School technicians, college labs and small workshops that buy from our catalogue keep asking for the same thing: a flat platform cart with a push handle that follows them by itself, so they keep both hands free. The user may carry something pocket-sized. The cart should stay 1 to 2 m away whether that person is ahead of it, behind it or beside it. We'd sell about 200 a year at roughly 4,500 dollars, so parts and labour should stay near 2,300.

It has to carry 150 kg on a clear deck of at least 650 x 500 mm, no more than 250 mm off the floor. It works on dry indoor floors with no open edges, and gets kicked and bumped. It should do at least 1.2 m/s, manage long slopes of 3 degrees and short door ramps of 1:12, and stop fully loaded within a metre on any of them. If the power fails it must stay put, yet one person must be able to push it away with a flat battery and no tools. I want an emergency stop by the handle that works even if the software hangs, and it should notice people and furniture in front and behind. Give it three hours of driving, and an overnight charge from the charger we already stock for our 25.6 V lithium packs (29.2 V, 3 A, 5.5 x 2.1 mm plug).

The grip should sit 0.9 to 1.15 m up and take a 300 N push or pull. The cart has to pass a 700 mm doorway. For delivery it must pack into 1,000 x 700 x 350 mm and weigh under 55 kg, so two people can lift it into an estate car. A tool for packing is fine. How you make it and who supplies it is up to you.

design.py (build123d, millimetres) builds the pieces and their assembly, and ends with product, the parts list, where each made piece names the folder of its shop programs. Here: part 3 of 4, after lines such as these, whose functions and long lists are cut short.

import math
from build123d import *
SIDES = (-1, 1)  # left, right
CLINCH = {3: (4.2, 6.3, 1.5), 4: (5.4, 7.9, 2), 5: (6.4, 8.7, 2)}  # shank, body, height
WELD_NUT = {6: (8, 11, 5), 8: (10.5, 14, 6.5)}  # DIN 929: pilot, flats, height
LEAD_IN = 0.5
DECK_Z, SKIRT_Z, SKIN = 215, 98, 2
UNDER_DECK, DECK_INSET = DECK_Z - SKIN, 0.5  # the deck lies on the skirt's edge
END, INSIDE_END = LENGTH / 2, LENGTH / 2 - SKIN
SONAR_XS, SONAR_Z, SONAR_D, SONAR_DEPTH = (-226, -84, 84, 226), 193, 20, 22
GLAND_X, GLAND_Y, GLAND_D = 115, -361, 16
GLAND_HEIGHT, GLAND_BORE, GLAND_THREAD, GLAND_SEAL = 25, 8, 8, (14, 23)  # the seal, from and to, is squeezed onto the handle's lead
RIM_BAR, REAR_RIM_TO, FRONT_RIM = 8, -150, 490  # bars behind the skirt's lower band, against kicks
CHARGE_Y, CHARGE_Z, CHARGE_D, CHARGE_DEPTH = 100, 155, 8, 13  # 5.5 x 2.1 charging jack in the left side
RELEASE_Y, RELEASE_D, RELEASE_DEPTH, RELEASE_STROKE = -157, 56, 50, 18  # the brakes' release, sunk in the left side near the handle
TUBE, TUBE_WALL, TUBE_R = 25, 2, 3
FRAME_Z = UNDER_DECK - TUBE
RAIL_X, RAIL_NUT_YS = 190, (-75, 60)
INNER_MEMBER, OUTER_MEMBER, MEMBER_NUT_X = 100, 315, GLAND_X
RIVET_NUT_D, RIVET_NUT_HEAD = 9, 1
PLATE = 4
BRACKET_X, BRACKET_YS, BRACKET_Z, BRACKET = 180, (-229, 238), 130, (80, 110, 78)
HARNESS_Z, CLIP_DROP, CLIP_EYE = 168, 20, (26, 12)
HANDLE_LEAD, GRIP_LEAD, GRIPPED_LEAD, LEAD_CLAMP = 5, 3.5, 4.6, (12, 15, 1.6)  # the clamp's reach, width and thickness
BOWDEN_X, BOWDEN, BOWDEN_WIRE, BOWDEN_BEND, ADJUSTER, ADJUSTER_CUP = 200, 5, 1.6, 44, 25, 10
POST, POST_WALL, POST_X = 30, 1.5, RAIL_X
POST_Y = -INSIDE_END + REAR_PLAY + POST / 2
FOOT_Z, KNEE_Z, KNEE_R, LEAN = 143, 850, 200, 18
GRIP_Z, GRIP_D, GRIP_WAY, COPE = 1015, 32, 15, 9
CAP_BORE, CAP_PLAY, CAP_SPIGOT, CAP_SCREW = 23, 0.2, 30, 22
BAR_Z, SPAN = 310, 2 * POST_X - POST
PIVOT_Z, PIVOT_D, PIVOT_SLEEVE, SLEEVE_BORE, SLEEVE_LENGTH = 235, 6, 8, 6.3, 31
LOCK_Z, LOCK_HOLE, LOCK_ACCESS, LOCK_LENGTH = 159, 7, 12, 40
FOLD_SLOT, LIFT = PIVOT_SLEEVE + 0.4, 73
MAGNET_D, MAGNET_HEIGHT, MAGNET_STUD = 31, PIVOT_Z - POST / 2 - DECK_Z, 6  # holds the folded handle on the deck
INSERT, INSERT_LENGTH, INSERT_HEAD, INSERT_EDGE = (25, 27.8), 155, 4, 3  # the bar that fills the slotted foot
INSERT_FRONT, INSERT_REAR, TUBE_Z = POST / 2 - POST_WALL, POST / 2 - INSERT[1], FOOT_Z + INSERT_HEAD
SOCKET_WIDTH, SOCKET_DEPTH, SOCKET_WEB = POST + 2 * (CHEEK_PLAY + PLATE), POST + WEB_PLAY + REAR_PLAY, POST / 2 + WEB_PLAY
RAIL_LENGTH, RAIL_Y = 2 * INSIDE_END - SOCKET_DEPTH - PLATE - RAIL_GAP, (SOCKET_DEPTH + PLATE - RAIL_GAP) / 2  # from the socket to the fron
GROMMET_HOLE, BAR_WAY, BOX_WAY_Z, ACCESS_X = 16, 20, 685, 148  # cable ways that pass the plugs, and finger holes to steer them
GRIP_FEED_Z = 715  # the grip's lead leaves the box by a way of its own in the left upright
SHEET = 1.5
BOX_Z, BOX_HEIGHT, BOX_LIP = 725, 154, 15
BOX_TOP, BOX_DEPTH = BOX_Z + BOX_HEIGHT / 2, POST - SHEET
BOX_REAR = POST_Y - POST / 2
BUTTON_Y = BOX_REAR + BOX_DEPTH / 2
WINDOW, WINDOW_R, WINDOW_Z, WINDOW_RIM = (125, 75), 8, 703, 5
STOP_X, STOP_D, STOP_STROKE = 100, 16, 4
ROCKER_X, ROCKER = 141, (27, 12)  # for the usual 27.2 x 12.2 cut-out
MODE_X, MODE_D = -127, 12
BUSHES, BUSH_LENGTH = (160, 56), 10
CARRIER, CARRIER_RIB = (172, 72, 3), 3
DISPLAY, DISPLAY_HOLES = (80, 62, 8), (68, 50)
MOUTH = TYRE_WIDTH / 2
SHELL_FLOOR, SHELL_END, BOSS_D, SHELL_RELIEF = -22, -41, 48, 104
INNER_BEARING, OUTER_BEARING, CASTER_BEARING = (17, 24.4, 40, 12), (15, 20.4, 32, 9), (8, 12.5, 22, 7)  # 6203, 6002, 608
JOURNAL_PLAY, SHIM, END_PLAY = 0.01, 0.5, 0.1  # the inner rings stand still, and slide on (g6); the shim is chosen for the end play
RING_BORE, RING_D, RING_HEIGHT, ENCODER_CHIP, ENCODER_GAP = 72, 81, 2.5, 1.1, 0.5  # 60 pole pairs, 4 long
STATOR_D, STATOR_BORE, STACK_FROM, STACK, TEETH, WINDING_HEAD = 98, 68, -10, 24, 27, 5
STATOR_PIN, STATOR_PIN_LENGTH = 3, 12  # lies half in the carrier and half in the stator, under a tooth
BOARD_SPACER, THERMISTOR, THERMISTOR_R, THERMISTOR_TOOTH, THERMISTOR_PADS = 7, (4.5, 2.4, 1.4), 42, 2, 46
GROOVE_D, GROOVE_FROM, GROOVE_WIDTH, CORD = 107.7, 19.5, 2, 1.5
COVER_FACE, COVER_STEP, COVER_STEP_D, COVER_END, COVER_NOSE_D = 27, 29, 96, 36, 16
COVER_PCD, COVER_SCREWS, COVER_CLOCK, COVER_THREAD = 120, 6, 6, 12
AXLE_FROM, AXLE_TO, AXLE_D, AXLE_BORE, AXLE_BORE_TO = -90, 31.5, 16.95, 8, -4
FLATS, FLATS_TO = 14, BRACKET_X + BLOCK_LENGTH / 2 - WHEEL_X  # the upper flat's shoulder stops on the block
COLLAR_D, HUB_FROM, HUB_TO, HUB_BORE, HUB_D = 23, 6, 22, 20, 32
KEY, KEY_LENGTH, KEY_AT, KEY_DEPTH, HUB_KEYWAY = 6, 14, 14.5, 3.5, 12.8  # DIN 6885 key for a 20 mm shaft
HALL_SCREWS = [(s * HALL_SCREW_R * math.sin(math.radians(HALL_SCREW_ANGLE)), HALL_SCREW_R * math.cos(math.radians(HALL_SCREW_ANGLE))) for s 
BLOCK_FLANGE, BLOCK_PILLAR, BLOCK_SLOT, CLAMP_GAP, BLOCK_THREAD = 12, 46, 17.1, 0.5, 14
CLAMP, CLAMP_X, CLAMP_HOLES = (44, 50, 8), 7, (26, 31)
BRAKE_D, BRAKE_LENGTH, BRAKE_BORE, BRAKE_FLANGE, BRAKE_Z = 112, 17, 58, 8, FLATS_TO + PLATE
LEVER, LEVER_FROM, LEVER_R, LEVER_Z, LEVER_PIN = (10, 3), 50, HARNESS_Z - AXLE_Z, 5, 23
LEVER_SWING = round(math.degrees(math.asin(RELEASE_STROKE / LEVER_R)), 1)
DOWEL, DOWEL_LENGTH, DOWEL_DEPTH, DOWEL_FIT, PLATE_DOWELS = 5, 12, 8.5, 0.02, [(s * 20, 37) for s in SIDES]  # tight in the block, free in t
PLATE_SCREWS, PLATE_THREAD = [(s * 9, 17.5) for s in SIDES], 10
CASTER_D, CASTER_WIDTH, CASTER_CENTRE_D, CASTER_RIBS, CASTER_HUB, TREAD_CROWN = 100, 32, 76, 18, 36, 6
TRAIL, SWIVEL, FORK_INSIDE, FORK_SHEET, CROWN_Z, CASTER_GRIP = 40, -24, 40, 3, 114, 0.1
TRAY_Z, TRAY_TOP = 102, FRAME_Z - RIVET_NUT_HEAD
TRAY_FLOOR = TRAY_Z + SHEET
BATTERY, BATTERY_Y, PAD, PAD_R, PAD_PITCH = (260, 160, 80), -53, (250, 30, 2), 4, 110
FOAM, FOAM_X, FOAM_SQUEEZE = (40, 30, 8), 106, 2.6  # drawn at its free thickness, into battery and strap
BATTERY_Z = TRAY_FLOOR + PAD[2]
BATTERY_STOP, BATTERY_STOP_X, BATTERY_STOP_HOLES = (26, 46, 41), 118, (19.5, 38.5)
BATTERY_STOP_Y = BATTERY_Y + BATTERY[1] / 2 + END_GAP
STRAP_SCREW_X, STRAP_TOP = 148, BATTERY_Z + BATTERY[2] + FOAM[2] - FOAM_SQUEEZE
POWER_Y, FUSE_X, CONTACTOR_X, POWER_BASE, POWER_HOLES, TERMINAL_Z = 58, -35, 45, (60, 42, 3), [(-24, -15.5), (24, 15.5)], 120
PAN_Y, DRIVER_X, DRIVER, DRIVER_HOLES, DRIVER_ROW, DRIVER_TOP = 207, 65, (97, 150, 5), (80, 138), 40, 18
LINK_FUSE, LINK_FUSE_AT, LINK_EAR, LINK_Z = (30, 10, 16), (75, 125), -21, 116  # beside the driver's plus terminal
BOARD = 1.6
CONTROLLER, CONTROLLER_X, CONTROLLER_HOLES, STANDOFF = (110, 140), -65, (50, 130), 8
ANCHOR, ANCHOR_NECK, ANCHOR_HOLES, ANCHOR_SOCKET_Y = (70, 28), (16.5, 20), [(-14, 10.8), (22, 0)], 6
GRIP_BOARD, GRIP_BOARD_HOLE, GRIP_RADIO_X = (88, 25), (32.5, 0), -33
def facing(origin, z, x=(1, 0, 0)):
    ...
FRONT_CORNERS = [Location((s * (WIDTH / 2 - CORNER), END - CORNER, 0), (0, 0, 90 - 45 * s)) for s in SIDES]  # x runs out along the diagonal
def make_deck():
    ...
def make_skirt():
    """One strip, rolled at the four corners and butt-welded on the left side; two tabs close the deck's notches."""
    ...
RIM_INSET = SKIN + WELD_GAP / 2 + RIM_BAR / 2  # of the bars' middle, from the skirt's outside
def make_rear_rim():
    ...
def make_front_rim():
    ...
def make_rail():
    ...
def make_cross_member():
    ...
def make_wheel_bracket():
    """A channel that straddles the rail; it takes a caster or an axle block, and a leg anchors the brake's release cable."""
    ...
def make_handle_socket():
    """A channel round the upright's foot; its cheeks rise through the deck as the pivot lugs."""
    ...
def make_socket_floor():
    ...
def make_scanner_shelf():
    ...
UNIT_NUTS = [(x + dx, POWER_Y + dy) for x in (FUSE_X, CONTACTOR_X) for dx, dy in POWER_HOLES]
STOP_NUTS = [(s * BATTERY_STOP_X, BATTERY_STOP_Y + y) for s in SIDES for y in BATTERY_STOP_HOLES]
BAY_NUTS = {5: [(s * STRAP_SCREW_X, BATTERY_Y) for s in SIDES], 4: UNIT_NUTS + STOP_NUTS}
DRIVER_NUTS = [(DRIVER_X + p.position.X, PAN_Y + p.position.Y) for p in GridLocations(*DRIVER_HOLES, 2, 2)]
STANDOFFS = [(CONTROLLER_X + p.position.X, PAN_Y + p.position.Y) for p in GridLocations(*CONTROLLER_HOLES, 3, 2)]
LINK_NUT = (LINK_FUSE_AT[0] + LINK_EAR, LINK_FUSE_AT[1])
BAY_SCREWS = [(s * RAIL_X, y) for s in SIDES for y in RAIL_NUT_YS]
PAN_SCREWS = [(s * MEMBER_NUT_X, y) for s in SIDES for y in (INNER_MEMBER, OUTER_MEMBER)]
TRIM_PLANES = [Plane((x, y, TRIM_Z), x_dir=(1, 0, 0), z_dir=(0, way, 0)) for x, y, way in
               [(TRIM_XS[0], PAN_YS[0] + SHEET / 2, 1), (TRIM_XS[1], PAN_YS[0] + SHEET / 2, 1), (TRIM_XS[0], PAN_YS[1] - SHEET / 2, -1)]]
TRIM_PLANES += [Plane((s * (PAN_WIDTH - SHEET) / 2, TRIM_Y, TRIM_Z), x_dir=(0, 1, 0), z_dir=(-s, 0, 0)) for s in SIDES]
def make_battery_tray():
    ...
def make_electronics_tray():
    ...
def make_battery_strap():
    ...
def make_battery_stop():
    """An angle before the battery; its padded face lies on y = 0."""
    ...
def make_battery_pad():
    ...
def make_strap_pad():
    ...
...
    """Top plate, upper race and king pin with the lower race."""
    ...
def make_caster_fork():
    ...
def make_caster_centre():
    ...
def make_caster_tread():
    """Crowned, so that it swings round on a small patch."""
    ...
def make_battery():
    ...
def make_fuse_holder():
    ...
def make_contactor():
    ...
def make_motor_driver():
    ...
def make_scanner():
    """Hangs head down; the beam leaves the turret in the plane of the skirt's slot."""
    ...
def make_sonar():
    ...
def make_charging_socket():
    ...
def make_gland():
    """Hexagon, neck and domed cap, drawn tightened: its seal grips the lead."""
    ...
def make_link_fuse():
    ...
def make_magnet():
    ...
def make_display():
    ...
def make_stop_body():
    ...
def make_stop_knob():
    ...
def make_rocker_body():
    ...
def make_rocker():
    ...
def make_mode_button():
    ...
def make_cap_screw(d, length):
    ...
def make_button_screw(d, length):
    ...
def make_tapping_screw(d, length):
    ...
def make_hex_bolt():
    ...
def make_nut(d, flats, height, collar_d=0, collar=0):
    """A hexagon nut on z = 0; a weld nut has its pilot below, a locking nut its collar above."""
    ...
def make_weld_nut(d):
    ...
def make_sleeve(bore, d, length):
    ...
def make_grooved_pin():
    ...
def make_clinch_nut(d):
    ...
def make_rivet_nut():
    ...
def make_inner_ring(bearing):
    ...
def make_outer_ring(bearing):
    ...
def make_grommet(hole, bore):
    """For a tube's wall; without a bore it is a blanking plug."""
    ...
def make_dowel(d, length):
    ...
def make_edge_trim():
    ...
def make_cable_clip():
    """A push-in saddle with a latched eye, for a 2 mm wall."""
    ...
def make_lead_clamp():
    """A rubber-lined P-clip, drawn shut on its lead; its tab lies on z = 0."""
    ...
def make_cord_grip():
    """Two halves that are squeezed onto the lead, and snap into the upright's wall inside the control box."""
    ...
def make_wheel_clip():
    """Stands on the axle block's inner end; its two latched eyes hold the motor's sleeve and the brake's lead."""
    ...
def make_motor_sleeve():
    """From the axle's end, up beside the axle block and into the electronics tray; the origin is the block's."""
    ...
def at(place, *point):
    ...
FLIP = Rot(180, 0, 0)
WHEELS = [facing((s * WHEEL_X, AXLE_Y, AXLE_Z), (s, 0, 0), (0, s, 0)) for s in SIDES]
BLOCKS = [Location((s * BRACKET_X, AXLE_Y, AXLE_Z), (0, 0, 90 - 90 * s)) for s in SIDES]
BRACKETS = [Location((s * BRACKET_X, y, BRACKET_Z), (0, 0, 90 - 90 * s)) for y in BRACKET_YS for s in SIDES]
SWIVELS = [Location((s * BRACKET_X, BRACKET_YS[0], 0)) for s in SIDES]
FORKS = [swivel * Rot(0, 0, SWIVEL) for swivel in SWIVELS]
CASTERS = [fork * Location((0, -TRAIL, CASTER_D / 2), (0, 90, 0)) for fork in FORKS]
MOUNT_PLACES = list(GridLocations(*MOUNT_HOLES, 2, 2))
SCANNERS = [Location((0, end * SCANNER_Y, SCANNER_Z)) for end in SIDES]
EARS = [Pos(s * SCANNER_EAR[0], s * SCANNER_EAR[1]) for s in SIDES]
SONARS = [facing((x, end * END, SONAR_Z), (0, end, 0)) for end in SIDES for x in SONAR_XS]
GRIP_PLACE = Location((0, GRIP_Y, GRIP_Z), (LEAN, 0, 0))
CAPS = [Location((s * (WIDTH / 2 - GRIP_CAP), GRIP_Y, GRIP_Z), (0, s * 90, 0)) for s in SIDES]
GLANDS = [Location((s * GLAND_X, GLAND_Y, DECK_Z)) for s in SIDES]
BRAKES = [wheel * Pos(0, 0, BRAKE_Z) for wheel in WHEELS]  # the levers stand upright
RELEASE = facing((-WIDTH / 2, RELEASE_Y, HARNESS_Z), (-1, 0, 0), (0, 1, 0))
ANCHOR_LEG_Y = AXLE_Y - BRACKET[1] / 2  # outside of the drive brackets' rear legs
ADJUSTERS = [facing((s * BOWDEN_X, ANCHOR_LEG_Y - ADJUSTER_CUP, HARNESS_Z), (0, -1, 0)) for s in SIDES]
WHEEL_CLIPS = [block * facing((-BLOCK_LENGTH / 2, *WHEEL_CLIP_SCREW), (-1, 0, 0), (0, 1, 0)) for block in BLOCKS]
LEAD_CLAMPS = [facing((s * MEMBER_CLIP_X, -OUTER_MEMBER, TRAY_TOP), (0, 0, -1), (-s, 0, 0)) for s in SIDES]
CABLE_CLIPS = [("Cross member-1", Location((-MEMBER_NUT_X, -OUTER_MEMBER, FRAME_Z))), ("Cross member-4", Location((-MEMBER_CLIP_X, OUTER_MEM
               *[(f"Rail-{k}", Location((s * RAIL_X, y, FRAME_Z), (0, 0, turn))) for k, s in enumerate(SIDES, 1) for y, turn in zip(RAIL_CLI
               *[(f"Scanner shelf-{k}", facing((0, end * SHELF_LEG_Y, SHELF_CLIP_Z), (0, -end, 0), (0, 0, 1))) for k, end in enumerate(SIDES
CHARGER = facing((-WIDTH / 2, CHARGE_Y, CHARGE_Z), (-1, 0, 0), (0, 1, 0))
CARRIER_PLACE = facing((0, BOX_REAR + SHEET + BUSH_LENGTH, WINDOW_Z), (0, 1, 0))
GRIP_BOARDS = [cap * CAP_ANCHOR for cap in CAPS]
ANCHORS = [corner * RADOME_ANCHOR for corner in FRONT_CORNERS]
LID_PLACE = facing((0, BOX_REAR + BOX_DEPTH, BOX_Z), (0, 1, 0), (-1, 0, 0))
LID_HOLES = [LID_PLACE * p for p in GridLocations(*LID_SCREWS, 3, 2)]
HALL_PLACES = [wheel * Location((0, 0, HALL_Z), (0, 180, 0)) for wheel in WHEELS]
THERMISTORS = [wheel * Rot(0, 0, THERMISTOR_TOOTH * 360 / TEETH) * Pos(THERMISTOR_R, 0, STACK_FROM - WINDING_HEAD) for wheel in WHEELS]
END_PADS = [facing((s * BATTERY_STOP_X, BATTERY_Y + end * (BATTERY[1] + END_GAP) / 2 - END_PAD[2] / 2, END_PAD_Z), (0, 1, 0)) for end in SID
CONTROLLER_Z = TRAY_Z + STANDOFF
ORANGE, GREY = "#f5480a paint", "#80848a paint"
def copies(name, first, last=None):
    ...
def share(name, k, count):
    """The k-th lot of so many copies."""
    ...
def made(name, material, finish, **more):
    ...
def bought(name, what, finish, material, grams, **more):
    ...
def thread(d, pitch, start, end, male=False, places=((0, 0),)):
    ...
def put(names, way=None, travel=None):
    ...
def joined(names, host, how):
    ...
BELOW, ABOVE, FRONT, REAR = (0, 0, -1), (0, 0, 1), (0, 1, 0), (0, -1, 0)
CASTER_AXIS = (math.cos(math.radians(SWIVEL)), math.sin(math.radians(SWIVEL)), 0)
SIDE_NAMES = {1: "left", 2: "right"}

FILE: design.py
def tray_steps():
    return [
        {"group": "electronics", "steps": [
            put("Electronics tray-1"), put(copies("Tray nut", 9, 12) + ["Link nut-1"], BELOW, 8), put(copies("Standoff", 1, 6), BELOW, 12),
            *[put(f"Edge trim-{k}", tuple(plane.z_dir), 10) for k, plane in enumerate(TRIM_PLANES, 1)],
            put("Motor driver-1", ABOVE, 90), put(copies("Driver screw", 1, 4), ABOVE, 90), put("Controller board-1", ABOVE, 90), put(copies("Board screw", 1, 6), ABOVE, 90),
            put("Link fuse-1", ABOVE, 20), put("Link screw-1", ABOVE, 20)]},
        put("@electronics", BELOW, 100), put(copies("Tray screw", 5, 8), BELOW, 100),
        {"group": "supply", "steps": [
            put("Battery tray-1"), put(copies("Tray nut", 1, 8) + copies("Strap nut", 1, 2), BELOW, 8), put(copies("Battery pad", 1, 2), ABOVE, 90), put(copies("End pad", 1, 2), FRONT, 10),
            put(["Fuse holder-1", "Contactor-1"], ABOVE, 90), put(copies("Unit screw", 1, 4), ABOVE, 90),
            *[step for k in (1, 2) for step in ({"group": f"stop {k}", "steps": [put(f"Battery stop-{k}"), put(f"End pad-{k + 2}", REAR, 10)]}, put(f"@stop {k}", ABOVE, 90))],
            put(copies("Unit screw", 5, 8), ABOVE, 90), put("Battery-1", ABOVE, 90),
            {"group": "strap", "steps": [put("Battery strap-1"), put(copies("Strap pad", 1, 2), BELOW, 90)]}, put("@strap", ABOVE, 90), put(copies("Strap screw", 1, 2), ABOVE, 100)]},
        put("@supply", BELOW, 100), put(copies("Tray screw", 1, 4), BELOW, 100),
    ]


def handle_steps():
    lean = (0, -math.sin(math.radians(LEAN)), math.cos(math.radians(LEAN)))
    caps = [step for k, s in enumerate(SIDES, 1) for step in (
        {"group": f"cap {k}", "steps": [put(f"Grip cap-{k}"), put(f"Grip board-{k}", (-s, 0, 0), 95), put(f"Anchor screw-{k + 4}", REAR, 25)]},
        put(f"@cap {k}", (s, 0, 0), CAP_SPIGOT + 30), put(f"Radome screw-{k}", FRONT, 15))]
    return [
        {"group": "handle", "steps": [
            {"group": "box", "steps": [put("Control box-1"), put(copies("Weld bush", 1, 4), FRONT, 35), put(copies("Lid nut", 1, 6), REAR, 6)]},
            put("@box"),
            *[put(f"{SIDE_NAMES[k].title()} upright-1", (s, 0, 0), 30) for k, s in enumerate(SIDES, 1)],
            put("Crossbar-1", FRONT, 40), put("Grip-1", lean, 30), put(copies("Foot insert", 1, 2), BELOW, INSERT_LENGTH + 5),
            *[{"put": [f"Bar grommet-{k}"], "path": [[s * (ACCESS_X - (SPAN + POST_WALL) / 2), 0, 0], [0, POST, 0]]} for k, s in enumerate(SIDES, 1)],
            put(copies("Grommet", 1, 2), BELOW, 10), put("Grommet-3", (1, 0, 0), 10), *[put(f"Cord grip-{k}", (-s, 0, 0), 12) for k, s in enumerate(SIDES, 1)],
            put(copies("Hole plug", 1, 2), FRONT, 10), *caps,
            {"put": ["Window-1"], "path": [[0, 8, 0], [0, 0, 6], [0, 40, 0]]},
            put(["Stop body-1", "Stop knob-1"], ABOVE, 45), {"put": ["Stop nut-1"], "path": [[0, 0, -42], [0, 30, 0]]},
            put(["Rocker body-1", "Rocker-1"], ABOVE, 30), put("Mode button-1", ABOVE, 25), {"put": ["Mode nut-1"], "path": [[0, 0, -25], [0, 30, 0]]},
            {"group": "panel", "steps": [put("Display carrier-1"), put("Display-1", REAR, 10), put(copies("Panel screw", 5, 8), FRONT, 12)]},
            put("@panel", FRONT, 35), put(copies("Panel screw", 1, 4), FRONT, 25),
            {"group": "lid", "steps": [put("Box lid-1"), put("Magnet-1", FRONT, 10), put("Magnet nut-1", REAR, 10)]}, put("@lid", FRONT, 12),
            put(copies("Lid screw", 1, 6), FRONT, 12),
            *[put(f"Pivot sleeve-{k}", (s, 0, 0), 40) for k, s in enumerate(SIDES, 1)]]},
        put("@handle", ABOVE, 115), *[put(f"Pivot pin-{k}", (s, 0, 0), 45) for k, s in enumerate(SIDES, 1)], put(copies("Lock screw", 1, 2), REAR, LOCK_LENGTH + 5),
        put(copies("Gland", 1, 2), ABOVE, 12), put(copies("Gland nut", 1, 2), BELOW, 20), put(copies("Lead clamp", 1, 2), BELOW, 10), put(copies("Harness screw", 1, 2), BELOW, 20),
    ]


def wheel_joins(k):
    return [[f"{a}-{k}", f"{b}-{k}", how] for a, b, how in [
        ("Stator carrier", "Axle", "press"), ("Stator", "Stator carrier", "glue"), ("Stator pin", "Stator", "glue"), ("Thermistor", "Windings", "glue"),
        ("Inner bearing cup", "Hub shell", "press"), ("Outer bearing cup", "Hub cover", "press"), ("Rotor", "Hub shell", "glue"), ("Shaft seal", "Hub shell", "press"),
        ("Encoder ring", "Hub shell", "glue"), ("Tyre", "Hub shell", "glue"), ("Potting", "Axle", "glue"), ("Motor sleeve", "Wheel clip", "clamp")]] + [
        *joined(share("Plate dowel", k, 2), f"Axle block-{k}", "press"), *joined(share("Caster bearing cup", k, 2), f"Caster centre-{k}", "press")]


if __name__ == "__main__":
    rail, member, bracket, weld_nut, rivet_nut = make_rail(), make_cross_member(), make_wheel_bracket(), make_weld_nut(8), make_rivet_nut()
    socket, socket_floor, shelf, scanner, clip = make_handle_socket(), make_socket_floor(), make_scanner_shelf(), make_scanner(), make_cable_clip()

    sonar, sonar_nut, gland, gland_nut = make_sonar(), make_nut(SONAR_D, 24, 4), make_gland(), make_nut(GLAND_D, 20, 5)
    radome, anchor, grommet, trim, pad = make_radome(), make_anchor_board(), make_grommet(GROMMET_HOLE, 11), make_edge_trim(), make_battery_pad()
    shell, cover, axle, carrier, block, clamp = make_hub_shell(), make_hub_cover(), make_axle(), make_stator_carrier(), make_axle_block(), make_clamp_plate()
    tyre, stator, windings, rotor, key, seal, o_ring = make_tyre(), make_stator(), make_windings(), make_rotor(), make_key(), make_shaft_seal(), make_o_ring()
    hall_board, spacer, encoder_ring = make_hall_board(), make_sleeve(3.2, 5, BOARD_SPACER), make_sleeve(RING_BORE, RING_D, RING_HEIGHT)
    stator_pin, thermistor, shim = make_dowel(STATOR_PIN, STATOR_PIN_LENGTH), make_thermistor(), make_sleeve(OUTER_BEARING[0] + 0.1, HUB_BORE, SHIM)
    brake_plate, brake_body, brake_disc, brake_lever = make_brake_plate(), make_brake_body(), make_brake_disc(), make_brake_lever()
    cord_grip, hole_plug, lead_clamp, wheel_clip, motor_sleeve = make_cord_grip(), make_grommet(BAR_WAY, 0), make_lead_clamp(), make_wheel_clip(), make_motor_sleeve()
    dowel, adjuster, thin_nut, grip_board = make_dowel(DOWEL, DOWEL_LENGTH), make_cable_adjuster(), make_nut(6, 10, 3), make_grip_board()
    battery_stop, end_pad, bar_grommet = make_battery_stop(), make_end_pad(), make_grommet(BAR_WAY, 15)
    inner_cone, outer_cone, caster_cone = map(make_inner_ring, (INNER_BEARING, OUTER_BEARING, CASTER_BEARING))
    inner_cup, outer_cup, caster_cup = map(make_outer_ring, (INNER_BEARING, OUTER_BEARING, CASTER_BEARING))
    caster_plate, fork, centre, tread = make_caster_plate(), make_caster_fork(), make_caster_centre(), make_caster_tread()
    caster_sleeve, caster_spacer = make_sleeve(8.2, 12, CASTER_HUB - 2 * CASTER_BEARING[3]), make_sleeve(8.2, 12, (FORK_INSIDE - CASTER_HUB) / 2)
    caster_bolt, caster_nut, lock_nut = make_hex_bolt(), make_nut(8, 13, 6.8, 12, 9.2), make_weld_nut(6)
    clinch_3, clinch_4, clinch_5, standoff = *map(make_clinch_nut, (3, 4, 5)), make_sleeve(3, CLINCH[3][0], STANDOFF)
    grip_cap, bush, pin = make_grip_cap(), make_sleeve(3, 6, BUSH_LENGTH), make_grooved_pin()
    pivot_sleeve, insert, strap_pad, potting = make_pivot_sleeve(), make_foot_insert(), make_strap_pad(), make_potting()
    m3x6, m3x8, m3x16, m4x8, m4x10, m4x12 = (make_cap_screw(*size) for size in ((3, 6), (3, 8), (3, 16), (4, 8), (4, 10), (4, 12)))
    m5x6, m6x16, m6x20, m8x16, m8x25 = make_cap_screw(5, 6), make_cap_screw(6, 16), make_cap_screw(6, 20), make_cap_screw(8, 16), make_cap_screw(8, 25)
    lid_screw, cover_screw, lock_screw = make_button_screw(3, 6), make_button_screw(4, 12), make_button_screw(6, LOCK_LENGTH)
    anchor_screw, radome_screw = make_tapping_screw(2.2, 6.5), make_tapping_screw(2.9, 9.5)

    assembly = Compound(children=[
        Location((0, 0, UNDER_DECK)) * make_deck(),  # Deck-1
        Location((0, 0, 0)) * make_skirt(),  # Skirt-1
        Location((0, 0, SKIRT_Z + RIM_BAR / 2)) * make_rear_rim(),  # Rear rim-1
        Location((0, END - RIM_INSET, SKIRT_Z + RIM_BAR / 2)) * make_front_rim(),  # Front rim-1
        *[Location((s * RAIL_X, RAIL_Y, FRAME_Z + TUBE / 2)) * rail for s in SIDES],  # Rail
        *[Location((0, y, FRAME_Z + TUBE / 2)) * member for y in (-OUTER_MEMBER, -INNER_MEMBER, INNER_MEMBER, OUTER_MEMBER, 0)],  # Cross member
        *[place * bracket for place in BRACKETS],  # Wheel bracket
        *[place * hole * Pos(0, 0, PLATE) * weld_nut for place in BRACKETS for hole in MOUNT_PLACES],  # Weld nut
        *[Location((s * POST_X, POST_Y, 0)) * socket for s in SIDES],  # Handle socket
        *[Location((s * POST_X, -INSIDE_END, FOOT_Z - PLATE)) * socket_floor for s in SIDES],  # Socket floor
        *[place * Rot(0, 0, turn) * shelf for place, turn in zip(SCANNERS, (180, 0))],  # Scanner shelf
        *[place * ear * Pos(0, 0, SKIN) * clinch_3 for place in SCANNERS for ear in EARS],  # Shelf nut
        *[Location((x, y, FRAME_Z)) * FLIP * rivet_nut for x, y in BAY_SCREWS + PAN_SCREWS + [at(place)[:2] for place in LEAD_CLAMPS]],  # Rivet nut
        *[place * clip for _, place in CABLE_CLIPS],  # Cable clip
        *[place * lead_clamp for place in LEAD_CLAMPS],  # Lead clamp
        *[place * Pos(0, 0, LEAD_CLAMP[2]) * m6x16 for place in LEAD_CLAMPS],  # Harness screw
        *[place * scanner for place in SCANNERS],  # Scanner
        *[place * ear * Pos(0, 0, -3) * FLIP * m3x8 for place in SCANNERS for ear in EARS],  # Scanner screw
        *[place * sonar for place in SONARS],  # Sonar
        *[place * Pos(0, 0, -SKIN) * FLIP * sonar_nut for place in SONARS],  # Sonar nut
        *[place * gland for place in GLANDS],  # Gland
        *[Location((s * GLAND_X, GLAND_Y, UNDER_DECK)) * FLIP * gland_nut for s in SIDES],  # Gland nut
        CHARGER * make_charging_socket(),  # Charging socket-1
        CHARGER * Pos(0, 0, -SKIN) * FLIP * make_nut(CHARGE_D, 13, 4),  # Socket nut-1
        RELEASE * make_release_body(),  # Release body-1
        RELEASE * make_release_handle(),  # Release handle-1
        RELEASE * Pos(0, 0, -SKIN) * FLIP * make_nut(RELEASE_D, RELEASE_D + 6, 6),  # Release nut-1
        *[place * adjuster for place in ADJUSTERS],  # Cable adjuster
        *[facing((s * BOWDEN_X, y, HARNESS_Z), way) * thin_nut for s in SIDES for y, way in ((ANCHOR_LEG_Y, REAR), (ANCHOR_LEG_Y + PLATE, FRONT))],  # Adjuster nut
        *[place * radome for place in FRONT_CORNERS],  # Radome
        *[place * anchor for place in ANCHORS],  # Anchor board
        *[place * Pos(x, y, BOARD) * anchor_screw for place in ANCHORS for x, y in ANCHOR_HOLES],  # Anchor screw

        Location((0, 0, 0)) * make_battery_tray(),  # Battery tray-1
        Location((0, 0, 0)) * make_electronics_tray(),  # Electronics tray-1
        *[Location((x, y, TRAY_TOP - SHEET)) * FLIP * m6x16 for x, y in BAY_SCREWS + PAN_SCREWS],  # Tray screw
        *[Location((x, y, TRAY_Z)) * FLIP * clinch_4 for x, y in BAY_NUTS[4] + DRIVER_NUTS],  # Tray nut
        *[Location((x, y, TRAY_Z)) * FLIP * clinch_5 for x, y in BAY_NUTS[5]],  # Strap nut
        *[Location((x, y, TRAY_Z)) * standoff for x, y in STANDOFFS],  # Standoff
        *[plane.location * trim for plane in TRIM_PLANES],  # Edge trim
        *[Location((0, BATTERY_Y + s * PAD_PITCH / 2, TRAY_FLOOR)) * pad for s in SIDES],  # Battery pad
        *[Location((s * FOAM_X, BATTERY_Y, STRAP_TOP - FOAM[2] + FOAM_SQUEEZE / 2)) * strap_pad for s in SIDES],  # Strap pad
        *[Location((s * BATTERY_STOP_X, BATTERY_STOP_Y, TRAY_FLOOR)) * battery_stop for s in SIDES],  # Battery stop
        *[place * end_pad for place in END_PADS],  # End pad
        Location((0, BATTERY_Y, BATTERY_Z)) * make_battery(),  # Battery-1
        Location((0, BATTERY_Y, TRAY_FLOOR)) * make_battery_strap(),  # Battery strap-1
        *[Location((x, y, TRAY_FLOOR + SHEET)) * m5x6 for x, y in BAY_NUTS[5]],  # Strap screw
        Location((FUSE_X, POWER_Y, TRAY_FLOOR)) * make_fuse_holder(),  # Fuse holder-1
        Location((CONTACTOR_X, POWER_Y, TRAY_FLOOR)) * make_contactor(),  # Contactor-1
        Location((DRIVER_X, PAN_Y, TRAY_FLOOR)) * make_motor_driver(),  # Motor driver-1
        *[Location((x, y, TRAY_FLOOR + POWER_BASE[2])) * m4x8 for x, y in UNIT_NUTS],  # Unit screw
        *[Location((x, y, TRAY_FLOOR + PLATE)) * m4x8 for x, y in STOP_NUTS],  # Unit screw
        *[Location((x, y, TRAY_FLOOR + DRIVER[2])) * m4x10 for x, y in DRIVER_NUTS],  # Driver screw
        Location((CONTROLLER_X, PAN_Y, CONTROLLER_Z)) * make_controller_board(),  # Controller board-1
        *[Location((x, y, CONTROLLER_Z + BOARD)) * m3x6 for x, y in STANDOFFS],  # Board screw
        Location((*LINK_FUSE_AT, TRAY_FLOOR)) * make_link_fuse(),  # Link fuse-1
        Location((*LINK_NUT, TRAY_Z)) * FLIP * clinch_3,  # Link nut-1
        Location((*LINK_NUT, TRAY_FLOOR + POWER_BASE[2])) * m3x8,  # Link screw-1

        *[place * block for place in BLOCKS],  # Axle block
        *[place * hole * Pos(0, 0, BLOCK_TOP - BLOCK_FLANGE) * FLIP * m8x25 for place in BLOCKS for hole in MOUNT_PLACES],  # Block screw
        *[place * Pos(CLAMP_X, 0, -FLATS / 2 - CLAMP[2]) * clamp for place in BLOCKS],  # Clamp plate
        *[place * Pos(x, y, -FLATS / 2 - CLAMP[2]) * FLIP * m6x20 for place in BLOCKS for x, y in CLAMP_SCREWS],  # Clamp screw
        *[place * wheel_clip for place in WHEEL_CLIPS],  # Wheel clip
        *[place * Pos(0, 0, 3) * m4x10 for place in WHEEL_CLIPS],  # Clip screw
        *[place * motor_sleeve for place in BLOCKS],  # Motor sleeve
        *[place * Pos(x, y, FLATS_TO - DOWEL_DEPTH) * dowel for place in WHEELS for x, y in PLATE_DOWELS],  # Plate dowel
        *[place * Pos(0, 0, FLATS_TO) * brake_plate for place in WHEELS],  # Brake plate
        *[place * Pos(x, y, BRAKE_Z) * cover_screw for place in WHEELS for x, y in PLATE_SCREWS],  # Plate screw
        *[place * brake_body for place in BRAKES],  # Brake body
        *[place * brake_disc for place in BRAKES],  # Brake disc
        *[place * brake_lever for place in BRAKES],  # Brake lever
        *[place * Pos(x, y, BRAKE_FLANGE) * m4x12 for place in BRAKES for x, y in BRAKE_HOLES],  # Brake screw
        *[place * axle for place in WHEELS],  # Axle
        *[place * Pos(0, 0, AXLE_FROM + LEAD_IN) * potting for place in WHEELS],  # Potting
        *[place * Pos(0, HUB_BORE / 2 - KEY_DEPTH, KEY_AT) * key for place in WHEELS],  # Key
        *[place * carrier for place in WHEELS],  # Stator carrier
        *[place * stator for place in WHEELS],  # Stator
        *[place * windings for place in WHEELS],  # Windings
        *[place * Pos(STATOR_BORE / 2, 0, STACK_FROM) * stator_pin for place in WHEELS],  # Stator pin
        *[place * thermistor for place in THERMISTORS],  # Thermistor
        *[place * hall_board for place in HALL_PLACES],  # Hall board
        *[place * Pos(x, y, -BOARD_SPACER) * spacer for place in HALL_PLACES for x, y in HALL_SCREWS],  # Board spacer
        *[place * Pos(x, y, BOARD) * m3x16 for place in HALL_PLACES for x, y in HALL_SCREWS],  # Hall screw
        *[place * Pos(0, 0, INNER_BEARING_Z) * inner_cone for place in WHEELS],  # Inner bearing cone
        *[place * Pos(0, 0, INNER_BEARING_Z) * inner_cup for place in WHEELS],  # Inner bearing cup
        *[place * Pos(0, 0, SHOULDER_Z) * shim for place in WHEELS],  # Shim
        *[place * Pos(0, 0, MOUTH) * outer_cone for place in WHEELS],  # Outer bearing cone
        *[place * Pos(0, 0, MOUTH) * outer_cup for place in WHEELS],  # Outer bearing cup
        *[place * shell for place in WHEELS],  # Hub shell
        *[place * rotor for place in WHEELS],  # Rotor
        *[place * Pos(0, 0, RING_Z) * encoder_ring for place in WHEELS],  # Encoder ring
        *[place * Pos(0, 0, SHELL_END) * seal for place in WHEELS],  # Shaft seal
        *[place * tyre for place in WHEELS],  # Tyre
        *[place * cover for place in WHEELS],  # Hub cover
        *[place * Pos(0, 0, GROOVE_FROM + GROOVE_WIDTH / 2) * o_ring for place in WHEELS],  # O-ring
        *[place * Pos(x, y, COVER_FACE) * cover_screw for place in WHEELS for x, y in COVER_HOLES],  # Cover screw

        *[place * caster_plate for place in SWIVELS],  # Caster plate
        *[place * hole * Pos(0, 0, BRACKET_Z - FORK_SHEET) * FLIP * m8x16 for place in SWIVELS for hole in MOUNT_PLACES],  # Caster screw
        *[place * fork for place in FORKS],  # Caster fork
        *[place * centre for place in CASTERS],  # Caster centre
        *[place * tread for place in CASTERS],  # Caster tread
        *[place * end * Pos(0, 0, -CASTER_HUB / 2) * caster_cone for place in CASTERS for end in (Pos(), FLIP)],  # Caster bearing cone
        *[place * end * Pos(0, 0, -CASTER_HUB / 2) * caster_cup for place in CASTERS for end in (Pos(), FLIP)],  # Caster bearing cup
        *[place * Pos(0, 0, CASTER_BEARING[3] - CASTER_HUB / 2) * caster_sleeve for place in CASTERS],  # Caster sleeve
        *[place * end * Pos(0, 0, -FORK_INSIDE / 2) * caster_spacer for place in CASTERS for end in (Pos(), FLIP)],  # Caster spacer
        *[place * Pos(0, 0, FORK_INSIDE / 2 + FORK_SHEET) * caster_bolt for place in CASTERS],  # Caster bolt
        *[place * FLIP * Pos(0, 0, FORK_INSIDE / 2 + FORK_SHEET) * caster_nut for place in CASTERS],  # Caster nut

        Location((-POST_X, POST_Y, 0)) * make_left_upright(),  # Left upright-1
        Location((POST_X, POST_Y, 0)) * make_right_upright(),  # Right upright-1
        *[Location((s * POST_X, POST_Y, FOOT_Z)) * insert for s in SIDES],  # Foot insert
        *[facing((s * POST_X, POST_Y + SOCKET_WEB + PLATE, LOCK_Z), FRONT) * lock_nut for s in SIDES],  # Lock nut
        *[facing((s * POST_X, POST_Y + INSERT_REAR, LOCK_Z), REAR) * lock_screw for s in SIDES],  # Lock screw
        *[Location((s * (POST_X - SOCKET_WIDTH / 2), POST_Y, PIVOT_Z), (0, s * 90, 0)) * pin for s in SIDES],  # Pivot pin
        *[Location((s * POST_X - SLEEVE_LENGTH / 2, POST_Y, PIVOT_Z), (0, 90, 0)) * pivot_sleeve for s in SIDES],  # Pivot sleeve
        Location((0, POST_Y, BAR_Z)) * make_crossbar(),  # Crossbar-1
        *[Location((s * SPAN / 2, POST_Y, BOX_WAY_Z), (0, s * 90, 0)) * cord_grip for s in SIDES],  # Cord grip
        *[facing((s * ACCESS_X, POST_Y + (POST - POST_WALL) / 2, BAR_Z), REAR) * hole_plug for s in SIDES],  # Hole plug
        *[Location((s * GLAND_X, POST_Y, BAR_Z - (POST - POST_WALL) / 2)) * grommet for s in SIDES],  # Grommet
        Location((-(SPAN + POST_WALL) / 2, POST_Y, GRIP_FEED_Z), (0, -90, 0)) * grommet,  # Grommet-3
        *[Location((s * (SPAN + POST_WALL) / 2, POST_Y, BAR_Z), (0, s * 90, 0)) * bar_grommet for s in SIDES],  # Bar grommet
        GRIP_PLACE * make_grip(),  # Grip-1
        *[place * grip_cap for place in CAPS],  # Grip cap
        *[place * grip_board for place in GRIP_BOARDS],  # Grip board
        *[place * Pos(*GRIP_BOARD_HOLE, BOARD) * anchor_screw for place in GRIP_BOARDS],  # Anchor screw
        *[place * facing((0, GRIP_D / 2, -CAP_SCREW), FRONT) * radome_screw for place in CAPS],  # Radome screw
        Location((0, BOX_REAR, BOX_Z)) * make_control_box(),  # Control box-1
        *[CARRIER_PLACE * hole * FLIP * bush for hole in GridLocations(*BUSHES, 2, 2)],  # Weld bush
        *[hole * Pos(0, 0, -SHEET) * FLIP * clinch_3 for hole in LID_HOLES],  # Lid nut
        LID_PLACE * make_box_lid(),  # Box lid-1
        *[hole * Pos(0, 0, SHEET) * lid_screw for hole in LID_HOLES],  # Lid screw
        LID_PLACE * Pos(0, 0, SHEET) * make_magnet(),  # Magnet-1
        LID_PLACE * FLIP * make_nut(4, 7, 3.2),  # Magnet nut-1
        facing((0, BOX_REAR + SHEET, WINDOW_Z), REAR) * make_window(),  # Window-1
        CARRIER_PLACE * make_display_carrier(),  # Display carrier-1
        CARRIER_PLACE * make_display(),  # Display-1
        *[CARRIER_PLACE * hole * Pos(0, 0, CARRIER[2]) * m3x6 for grid in (BUSHES, DISPLAY_HOLES) for hole in GridLocations(*grid, 2, 2)],  # Panel screw
        Location((STOP_X, BUTTON_Y, BOX_TOP)) * make_stop_body(),  # Stop body-1
        Location((STOP_X, BUTTON_Y, BOX_TOP)) * make_stop_knob(),  # Stop knob-1
        Location((STOP_X, BUTTON_Y, BOX_TOP - SHEET)) * FLIP * make_nut(STOP_D, 19, 4),  # Stop nut-1
        Location((ROCKER_X, BUTTON_Y, BOX_TOP)) * make_rocker_body(),  # Rocker body-1
        Location((ROCKER_X, BUTTON_Y, BOX_TOP)) * make_rocker(),  # Rocker-1
        Location((MODE_X, BUTTON_Y, BOX_TOP)) * make_mode_button(),  # Mode button-1
        Location((MODE_X, BUTTON_Y, BOX_TOP - SHEET)) * FLIP * make_nut(MODE_D, 14, 3),  # Mode nut-1
    ])

    STATOR_UNIT = "frameless outer-rotor stator 98 x 24, 27 slots, 24 V 150 W, 6 N m"
    BRAKE_UNIT = "spring-applied brake 112 x 17, 16 N m, coil 24 V 14 W, with self-returning release lever and its switch"
    RELEASE_UNIT = "recessed pull handle M56, quarter-turn lock, stroke 18, with two Bowden cables"
    CASTER_UNIT, CASTER_WHEEL = "swivel castor bracket for a 100 mm wheel, plate 95 x 65, trail 40, double ball race, 120 kg", "castor wheel 100 x 32, nylon centre, crowned rubber tread, 120 kg"
    STOP_UNIT, ROCKER_UNIT = "emergency stop switch 16 mm, latching, 2 NC, 24 V 3 A", "rocker switch for a 27.2 x 12.2 cut-out, snap-in, 24 V 6 A"
    UNLOCKED = {f"{side} lock": -(LOCK_LENGTH + 4) * 360 for side in SIDE_NAMES.values()}  # ten turns free a screw, then it is pulled out

    product = {
        "name": "Person-following platform cart",
        "yearly": 200,
        "pieces": {
            **made("Deck", "steel DC01", ORANGE), **made("Skirt", "steel DC01", ORANGE), **made("Rear rim", "mild steel S235", ORANGE), **made("Front rim", "mild steel S235", ORANGE),
            **made("Rail", "mild steel S235", ORANGE), **made("Cross member", "mild steel S235", ORANGE), **made("Wheel bracket", "mild steel S235", ORANGE),
            **made("Handle socket", "mild steel S235", ORANGE), **made("Socket floor", "mild steel S235", ORANGE), **made("Scanner shelf", "steel DC01", ORANGE),
            **made("Battery tray", "galvanised steel DX51D", "zinc steel"), **made("Electronics tray", "galvanised steel DX51D", "zinc steel"),
            **made("Battery strap", "galvanised steel DX51D", "zinc steel"), **made("Battery pad", "rubber EPDM", "black rubber"), **made("Strap pad", "foam", "black rubber"),
            **made("Battery stop", "mild steel S235", "zinc steel"), **made("End pad", "foam", "black rubber"), **made("Brake plate", "mild steel S235", "zinc steel"),
            **made("Foot insert", "mild steel S235", GREY), **made("Pivot sleeve", "brass C260", "brass"),
            **made("Left upright", "mild steel S235", GREY), **made("Right upright", "mild steel S235", GREY), **made("Crossbar", "mild steel S235", GREY),
            **made("Grip", "mild steel S235", GREY), **made("Grip cap", "PA12", GREY), **made("Control box", "steel DC01", GREY), **made("Box lid", "steel DC01", GREY),
            **made("Window", "acrylic", "#0c0c10 plastic"), **made("Display carrier", "PA12", "black plastic"), **made("Radome", "PA12", ORANGE),
            **made("Hub shell", "aluminium 6061-T6", "#1c1c1e paint"), **made("Hub cover", "aluminium 6061-T6", "#1c1c1e paint"),
            **made("Stator carrier", "aluminium 6061-T6", "aluminium"), **made("Axle", "steel C45", "blackened steel"),
            **made("Axle block", "aluminium 6061-T6", "aluminium"), **made("Clamp plate", "mild steel S235", "zinc steel"),
            **made("Controller board", "FR4", "green plastic"), **made("Anchor board", "FR4", "green plastic"), **made("Grip board", "FR4", "green plastic"),
            **made("Hall board", "FR4", "green plastic"),

            **bought("Stator", STATOR_UNIT, "steel", "electrical steel M400-50A", 440), **bought("Windings", STATOR_UNIT, "copper", "copper", 330),
            **bought("Rotor", "frameless outer rotor 110 x 32, steel ring with 30 NdFeB magnets", "steel", "steel", 440),
            **bought("Encoder ring", "multipole encoder ring 81 x 72 x 2.5, bonded ferrite, 60 pole pairs on its face", "black plastic", "plastic", 10),
            **bought("Thermistor", "NTC thermistor 10k B3950, epoxy bead with insulated leads", "black plastic", "plastic", 0.1),
            **bought("Brake body", BRAKE_UNIT, "blackened steel", "steel", 780), **bought("Brake disc", BRAKE_UNIT, "steel", "steel", 60), **bought("Brake lever", BRAKE_UNIT, "zinc steel", "steel", 18),
            **bought("Release body", RELEASE_UNIT, "black plastic", "PA6", 150, threads=thread(RELEASE_D, 1.5, 0, -10, True)), **bought("Release handle", RELEASE_UNIT, "#d8140f plastic", "steel", 20),
            **bought("Release nut", "lock nut M56 x 1.5", "black plastic", "PA6", 6, threads=thread(RELEASE_D, 1.5, 0, 6)), "Plate dowel": {"bought": "ISO2338 5x12"},
            **bought("Cable adjuster", "Bowden cable adjuster M6 x 25", "zinc steel", "steel", 7, threads=thread(6, 1, 0, -ADJUSTER, True)), "Adjuster nut": {"bought": "ISO4035 M6"},
            **bought("Shim", "shim ring 15 x 20 x 0.5, from a set in steps of 0.1", "steel", "steel", 0.5), "Stator pin": {"bought": "ISO2338 3x12"},
            **bought("Tyre", "solid rubber tyre 170 x 46", "black rubber", "rubber NR", 410),
            **bought("Shaft seal", "radial shaft seal 17 x 30 x 5", "black rubber", "rubber NBR", 4),
            **bought("Key", "parallel key DIN 6885 A 6 x 6 x 14", "steel", "steel C45", 4),
            **bought("Board spacer", "spacer 3.2 x 5 x 7", "brass", "brass", 0.7),
            **bought("Potting", "neutral-cure silicone sealant", "black rubber", "silicone", 0.5),
            "O-ring": {"bought": "ORING 107x1.5", "material": "rubber NBR"},
            "Inner bearing cone": {"bought": "BEARING 6203"}, "Inner bearing cup": {"bought": "BEARING 6203"},
            "Outer bearing cone": {"bought": "BEARING 6002"}, "Outer bearing cup": {"bought": "BEARING 6002"},
            "Caster bearing cone": {"bought": "BEARING 608"}, "Caster bearing cup": {"bought": "BEARING 608"},
            **bought("Caster plate", CASTER_UNIT, "zinc steel", "steel", 260), **bought("Caster fork", CASTER_UNIT, "black paint", "steel", 260),

            **bought("Caster centre", CASTER_WHEEL, "#d9d4c5 plastic", "PA6", 130), **bought("Caster tread", CASTER_WHEEL, "black rubber", "rubber", 120),
            **bought("Caster sleeve", "spacer 8.2 x 12 x 22", "zinc steel", "steel", 10), **bought("Caster spacer", "spacer 8.2 x 12 x 2", "zinc steel", "steel", 1),
            **bought("Caster bolt", "hexagon bolt ISO 4014 M8 x 60, 8.8", "zinc steel", "steel", 29, threads=thread(8, 1.25, -38, -60, True)), "Caster nut": {"bought": "ISO7040 M8"},

            **bought("Battery", "LiFePO4 battery pack 25.6 V 20 Ah, with 60 A protection board, thermistor and fused charge port", "#1f4f9a plastic", "plastic", 4500),
            **bought("Fuse holder", "fuse box with cover, 32 V: one feed, MIDI fuse 40 A and blade fuse 5 A", "black plastic", "plastic", 50),
            **bought("Link fuse", "covered fuse holder, screw-down, with a 5 x 20 fuse T 500 mA, 32 V DC, breaks 1,000 A", "black plastic", "plastic", 6),
            **bought("Contactor", "DC contactor 60 A, coil 24 V 3 W", "black plastic", "plastic", 140),
            **bought("Motor driver", "two-channel brushless servo driver 24 V, 2 x 15 A, 30 A peak, CAN, separate logic supply", "dark grey paint", "aluminium", 450),
            **bought("Scanner", "planar laser scanner 12 m, 10 Hz, 5 V 1 W", "black plastic", "plastic", 47),
            **bought("Sonar", "ultrasonic range sensor M20, RS485, 5 V 0.1 W", "black plastic", "plastic", 12, threads=thread(SONAR_D, 1.5, 0, -10, True)),
            **bought("Sonar nut", "lock nut M20 x 1.5", "black plastic", "PA6", 1, threads=thread(SONAR_D, 1.5, 0, 4)),
            "Charging socket": {"bought": "JACK 5.5x2.1"}, "Socket nut": {"bought": "ISO4035 M8x1"},
            **bought("Gland", "cable gland M16 x 1.5, nylon, for 4 to 8 mm", "black plastic", "PA6", 7, threads=thread(GLAND_D, 1.5, 0, -GLAND_THREAD, True)),
            **bought("Magnet", "rubber-coated pot magnet 31 x 5 with M4 stud, 60 N", "black rubber", "steel", 22, threads=thread(4, 0.7, 0, -MAGNET_STUD, True)), "Magnet nut": {"bought": "ISO4032 M4"},
            **bought("Gland nut", "lock nut M16 x 1.5", "black plastic", "PA6", 1, threads=thread(GLAND_D, 1.5, 0, 5)),
            **bought("Display", "3.2 inch display module with CAN and key input, 5 V 1 W", "black plastic", "plastic", 55,
                     threads=thread(3, 0.5, 0, -5, places=[tuple(p.position)[:2] for p in GridLocations(*DISPLAY_HOLES, 2, 2)])),
            **bought("Stop body", STOP_UNIT, "#f6c500 plastic", "plastic", 14, threads=thread(STOP_D, 1, 0, -10, True)), **bought("Stop knob", STOP_UNIT, "#d8140f plastic", "plastic", 6),
            **bought("Stop nut", "panel nut M16 x 1, nylon", "black plastic", "PA6", 1, threads=thread(STOP_D, 1, 0, 4)),
            **bought("Rocker body", ROCKER_UNIT, "black plastic", "PA6", 6), **bought("Rocker", ROCKER_UNIT, "#b3121a plastic", "plastic", 1),
            **bought("Mode button", "domed push button 12 mm, 5 V", "black plastic", "plastic", 5, threads=thread(MODE_D, 0.75, 0, -8, True)),
            **bought("Mode nut", "panel nut M12 x 0.75", "chrome", "brass", 1, threads=thread(MODE_D, 0.75, 0, 3)),
            **bought("Cord grip", "snap-in strain-relief bushing for a 5 mm cable and a 16 hole, holds 150 N", "black plastic", "PA6", 1.5),
            **bought("Lead clamp", "rubber-lined P-clip DIN 3016, 5 x 15", "zinc steel", "steel", 4), **bought("Wheel clip", "twin cable clip with latches, 10 and 4 mm, screw-down", "black plastic", "PA6", 3),
            **bought("Motor sleeve", "flexible protective sleeving 8.4 x 9.6, cut to 115", "black plastic", "TPU", 2.5, flexible=True),
            **bought("Hole plug", "blind grommet for a 20 hole", "black rubber", "rubber EPDM", 2), **bought("Bar grommet", "grommet 15 x 20", "black rubber", "rubber EPDM", 1),
            **bought("Grommet", "grommet 11 x 16", "black rubber", "rubber EPDM", 0.8), **bought("Edge trim", "edge protection strip for 1.5 sheet, cut to 220", "black rubber", "rubber EPDM", 3),
            **bought("Cable clip", "push-in cable saddle with latch, for a 9 mm hole", "black plastic", "PA6", 3),

            **bought("Weld nut", "weld nut DIN 929 M8", ORANGE, "mild steel S235", 6, threads=thread(8, 1.25, -0.8, WELD_NUT[8][2])),
            **bought("Lock nut", "weld nut DIN 929 M6", ORANGE, "mild steel S235", 3, threads=thread(6, 1, -0.8, WELD_NUT[6][2])),
            **bought("Weld bush", "tapped weld stud ISO 13918 IT M3 x 10", GREY, "mild steel S235", 2, threads=thread(3, 0.5, 0, BUSH_LENGTH)),
            **bought("Rivet nut", "blind rivet nut M6, knurled", "zinc steel", "steel", 4, threads=thread(6, 1, RIVET_NUT_HEAD, -14)),
            **bought("Pivot pin", "grooved pin ISO 8745 6 x 40", "blackened steel", "steel", 9),
            "Shelf nut": {"bought": "CLINCH M3"}, "Lid nut": {"bought": "CLINCH M3"}, "Link nut": {"bought": "CLINCH M3"}, "Tray nut": {"bought": "CLINCH M4"}, "Strap nut": {"bought": "CLINCH M5"},
            "Standoff": {"bought": "STANDOFF M3x8"},
            "Board screw": {"bought": "ISO4762 M3x6"}, "Panel screw": {"bought": "ISO4762 M3x6"}, "Scanner screw": {"bought": "ISO4762 M3x8"}, "Hall screw": {"bought": "ISO4762 M3x16"},
            "Brake screw": {"bought": "ISO4762 M4x12"}, "Plate screw": {"bought": "ISO7380 M4x12"},
            "Link screw": {"bought": "ISO4762 M3x8"}, "Clip screw": {"bought": "ISO4762 M4x10"}, "Harness screw": {"bought": "ISO4762 M6x16"},
            "Unit screw": {"bought": "ISO4762 M4x8"}, "Driver screw": {"bought": "ISO4762 M4x10"}, "Strap screw": {"bought": "ISO4762 M5x6"}, "Tray screw": {"bought": "ISO4762 M6x16"},
            "Clamp screw": {"bought": "ISO4762 M6x20"}, "Caster screw": {"bought": "ISO4762 M8x16"}, "Block screw": {"bought": "ISO4762 M8x25"},
            "Lid screw": {"bought": "ISO7380 M3x6"}, "Cover screw": {"bought": "ISO7380 M4x12", "finish": "zinc steel"}, "Lock screw": {"bought": "ISO7380 M6x40", "finish": "blackened steel"},
            "Anchor screw": {"bought": "TAPPING 2.2x6.5"}, "Radome screw": {"bought": "TAPPING 2.9x9.5", "finish": "blackened steel"},
        },
        "bodies": {
            "frame": ["Deck-1"],
            **{f"{side} wheel": [f"{name}-{k}" for name in ("Hub shell", "Hub cover", "Tyre", "Rotor", "Encoder ring", "Shaft seal", "O-ring", "Inner bearing cup", "Outer bearing cup", "Brake disc")]
               + share("Cover screw", k, COVER_SCREWS) for k, side in SIDE_NAMES.items()},
            **{f"{side} fork": [f"Caster {name}-{k}" for name in ("fork", "bolt", "nut", "sleeve")] + share("Caster spacer", k, 2) + share("Caster bearing cone", k, 2) for k, side in SIDE_NAMES.items()},
            **{f"{side} caster": [f"Caster centre-{k}", f"Caster tread-{k}"] + share("Caster bearing cup", k, 2) for k, side in SIDE_NAMES.items()},
            **{f"{side} lock": [f"Lock screw-{k}"] for k, side in SIDE_NAMES.items()},
            **{f"{side} release": [f"Brake lever-{k}"] for k, side in SIDE_NAMES.items()},
            "release": ["Release handle-1"],
            "handle": [f"{name}-1" for name in ("Left upright", "Right upright", "Crossbar", "Grip", "Control box", "Box lid", "Display carrier", "Display", "Stop body", "Stop nut",
                                                "Rocker body", "Rocker", "Mode button", "Mode nut", "Window", "Magnet", "Magnet nut")]
            + [copy for name, count in (("Foot insert", 2), ("Grommet", 3), ("Bar grommet", 2), ("Cord grip", 2), ("Hole plug", 2), ("Grip cap", 2), ("Radome screw", 2), ("Weld bush", 4), ("Lid nut", 6),
                                        ("Lid screw", 6), ("Panel screw", 8), ("Grip board", 2)) for copy in copies(name, 1, count)] + copies("Anchor screw", 5, 6),
            "pivot": copies("Pivot sleeve", 1, 2),
            "stop knob": ["Stop knob-1"],
        },
        # MIG seams on body and handle, ground flush where they show; five plug welds, three in front and two behind, hold each foot insert; nuts are projection welded, bushes stud welded. A fillet on the deck backs each heel stop.
        # Glue is retaining compound in the motors, epoxy on the thermistors, polyurethane on the radomes, tape on pads and window; the tyres are bonded on.
        # The wheel bearings are sealed, with C3 clearance. Their outer rings go into warmed seats with retaining compound, and no force passes through the balls.
        # Machine screws go in with medium thread locker; the lock screws go in dry, and stay in their nuts while the handle is folded. The clamp screws get 4 N m, and leave 0.5 open under the block.
        "joins": [
            *joined(["Deck-1", "Rear rim-1", "Front rim-1"], "Skirt-1", "weld"), *joined(copies("Rail", 1, 2) + copies("Cross member", 1, 5) + copies("Handle socket", 1, 2), "Deck-1", "weld"),
            *joined(copies("Handle socket", 1, 2) + copies("Rail", 1, 2), "Skirt-1", "weld"), ["Scanner shelf-1", "Cross member-1", "weld"], ["Scanner shelf-2", "Cross member-4", "weld"],
            *[join for k in (1, 2) for join in [
                *joined(copies("Cross member", 1, 5) + [f"Wheel bracket-{k}", f"Wheel bracket-{k + 2}", f"Handle socket-{k}"], f"Rail-{k}", "weld"),
                *joined([f"Socket floor-{k}", f"Lock nut-{k}"], f"Handle socket-{k}", "weld"), [f"Pivot pin-{k}", f"Handle socket-{k}", "press"],
                *joined(share("Shelf nut", k, 2), f"Scanner shelf-{k}", "press"), *joined(share("Rivet nut", k, 2), f"Rail-{k}", "crimp"),
                *joined([f"Rivet nut-{4 + k}", f"Rivet nut-{6 + k}"], f"Cross member-{k + 2}", "crimp"), [f"Rivet nut-{8 + k}", "Cross member-1", "crimp"], [f"Cord grip-{k}", f"{SIDE_NAMES[k].title()} upright-1", "snap"],
                *joined(["Crossbar-1", "Grip-1", "Control box-1"], f"{SIDE_NAMES[k].title()} upright-1", "weld"), [f"Radome-{k}", "Skirt-1", "glue"],
                [f"End pad-{k}", "Battery tray-1", "glue"], [f"End pad-{k + 2}", f"Battery stop-{k}", "glue"],
                [f"Foot insert-{k}", f"{SIDE_NAMES[k].title()} upright-1", "weld"], *wheel_joins(k)]],
            *[[f"Cable clip-{k}", host, "snap"] for k, (host, _) in enumerate(CABLE_CLIPS, 1)],
            *[join for k in range(1, 5) for join in joined(share("Weld nut", k, 4), f"Wheel bracket-{k}", "weld")],
            *joined(copies("Weld bush", 1, 4), "Control box-1", "weld"), *joined(copies("Lid nut", 1, 6), "Control box-1", "press"),
            ["Window-1", "Control box-1", "glue"], ["Rocker body-1", "Control box-1", "snap"],
            *joined(copies("Tray nut", 1, 8) + copies("Strap nut", 1, 2), "Battery tray-1", "press"), *joined(copies("Tray nut", 9, 12) + copies("Standoff", 1, 6) + ["Link nut-1"], "Electronics tray-1", "press"),
            *joined(copies("Battery pad", 1, 2), "Battery tray-1", "glue"), *joined(copies("Strap pad", 1, 2), "Battery strap-1", "glue"),
        ],
        "joints": [
            *[{"name": f"{side} wheel", "type": "hinge", "on": "frame", "moves": f"{side} wheel", "at": at(WHEELS[k - 1], 0, 0, 0), "axis": [-1, 0, 0]} for k, side in SIDE_NAMES.items()],
            *[{"name": f"{side} swivel", "type": "hinge", "on": "frame", "moves": f"{side} fork", "at": at(SWIVELS[k - 1], 0, 0, CROWN_Z), "axis": ABOVE} for k, side in SIDE_NAMES.items()],
            *[{"name": f"{side} caster", "type": "hinge", "on": f"{side} fork", "moves": f"{side} caster", "at": at(CASTERS[k - 1], 0, 0, 0), "axis": CASTER_AXIS} for k, side in SIDE_NAMES.items()],
            *[{"name": f"{side} lock", "type": "screw", "on": "frame", "moves": f"{side} lock", "at": [s * POST_X, -END, LOCK_Z], "axis": FRONT, "pitch": 1,
               "range": [UNLOCKED[f"{side} lock"], 0], "comes_out": True} for s, side in zip(SIDES, SIDE_NAMES.values())],
            {"name": "handle fold", "type": "hinge", "on": "frame", "moves": "pivot", "at": [0, POST_Y, PIVOT_Z], "axis": [-1, 0, 0], "range": [0, 90],
             "after": {**UNLOCKED, "handle lift": LIFT}, "holds_by": "hand"},
            {"name": "handle lift", "type": "slide", "on": "pivot", "moves": "handle", "at": [0, POST_Y, PIVOT_Z], "axis": ABOVE, "range": [0, LIFT], "after": UNLOCKED, "holds_by": "hand"},
            *[{"name": f"{side} release", "type": "hinge", "on": "frame", "moves": f"{side} release", "at": at(BRAKES[k - 1], 0, 0, LEVER_Z), "axis": [1, 0, 0],
               "range": [0, LEVER_SWING]} for k, side in SIDE_NAMES.items()],
            {"name": "release", "type": "slide", "on": "frame", "moves": "release", "at": at(RELEASE), "axis": [-1, 0, 0], "range": [0, RELEASE_STROKE], "holds_by": ["Release handle-1", "Release body-1"]},
            {"name": "stop button", "type": "slide", "on": "handle", "moves": "stop knob", "at": [STOP_X, BUTTON_Y, BOX_TOP], "axis": BELOW, "range": [0, STOP_STROKE], "holds_by": ["Stop knob-1", "Stop body-1"]},
        ],
        # One pull of about 100 N works both brakes' levers. A quarter turn locks it for pushing; turned back, the brakes' springs draw it in.
        "couples": [{"follows": f"{side} release", "drive": "release", "ratio": LEVER_SWING / RELEASE_STROKE, "cable": True} for side in SIDE_NAMES.values()],
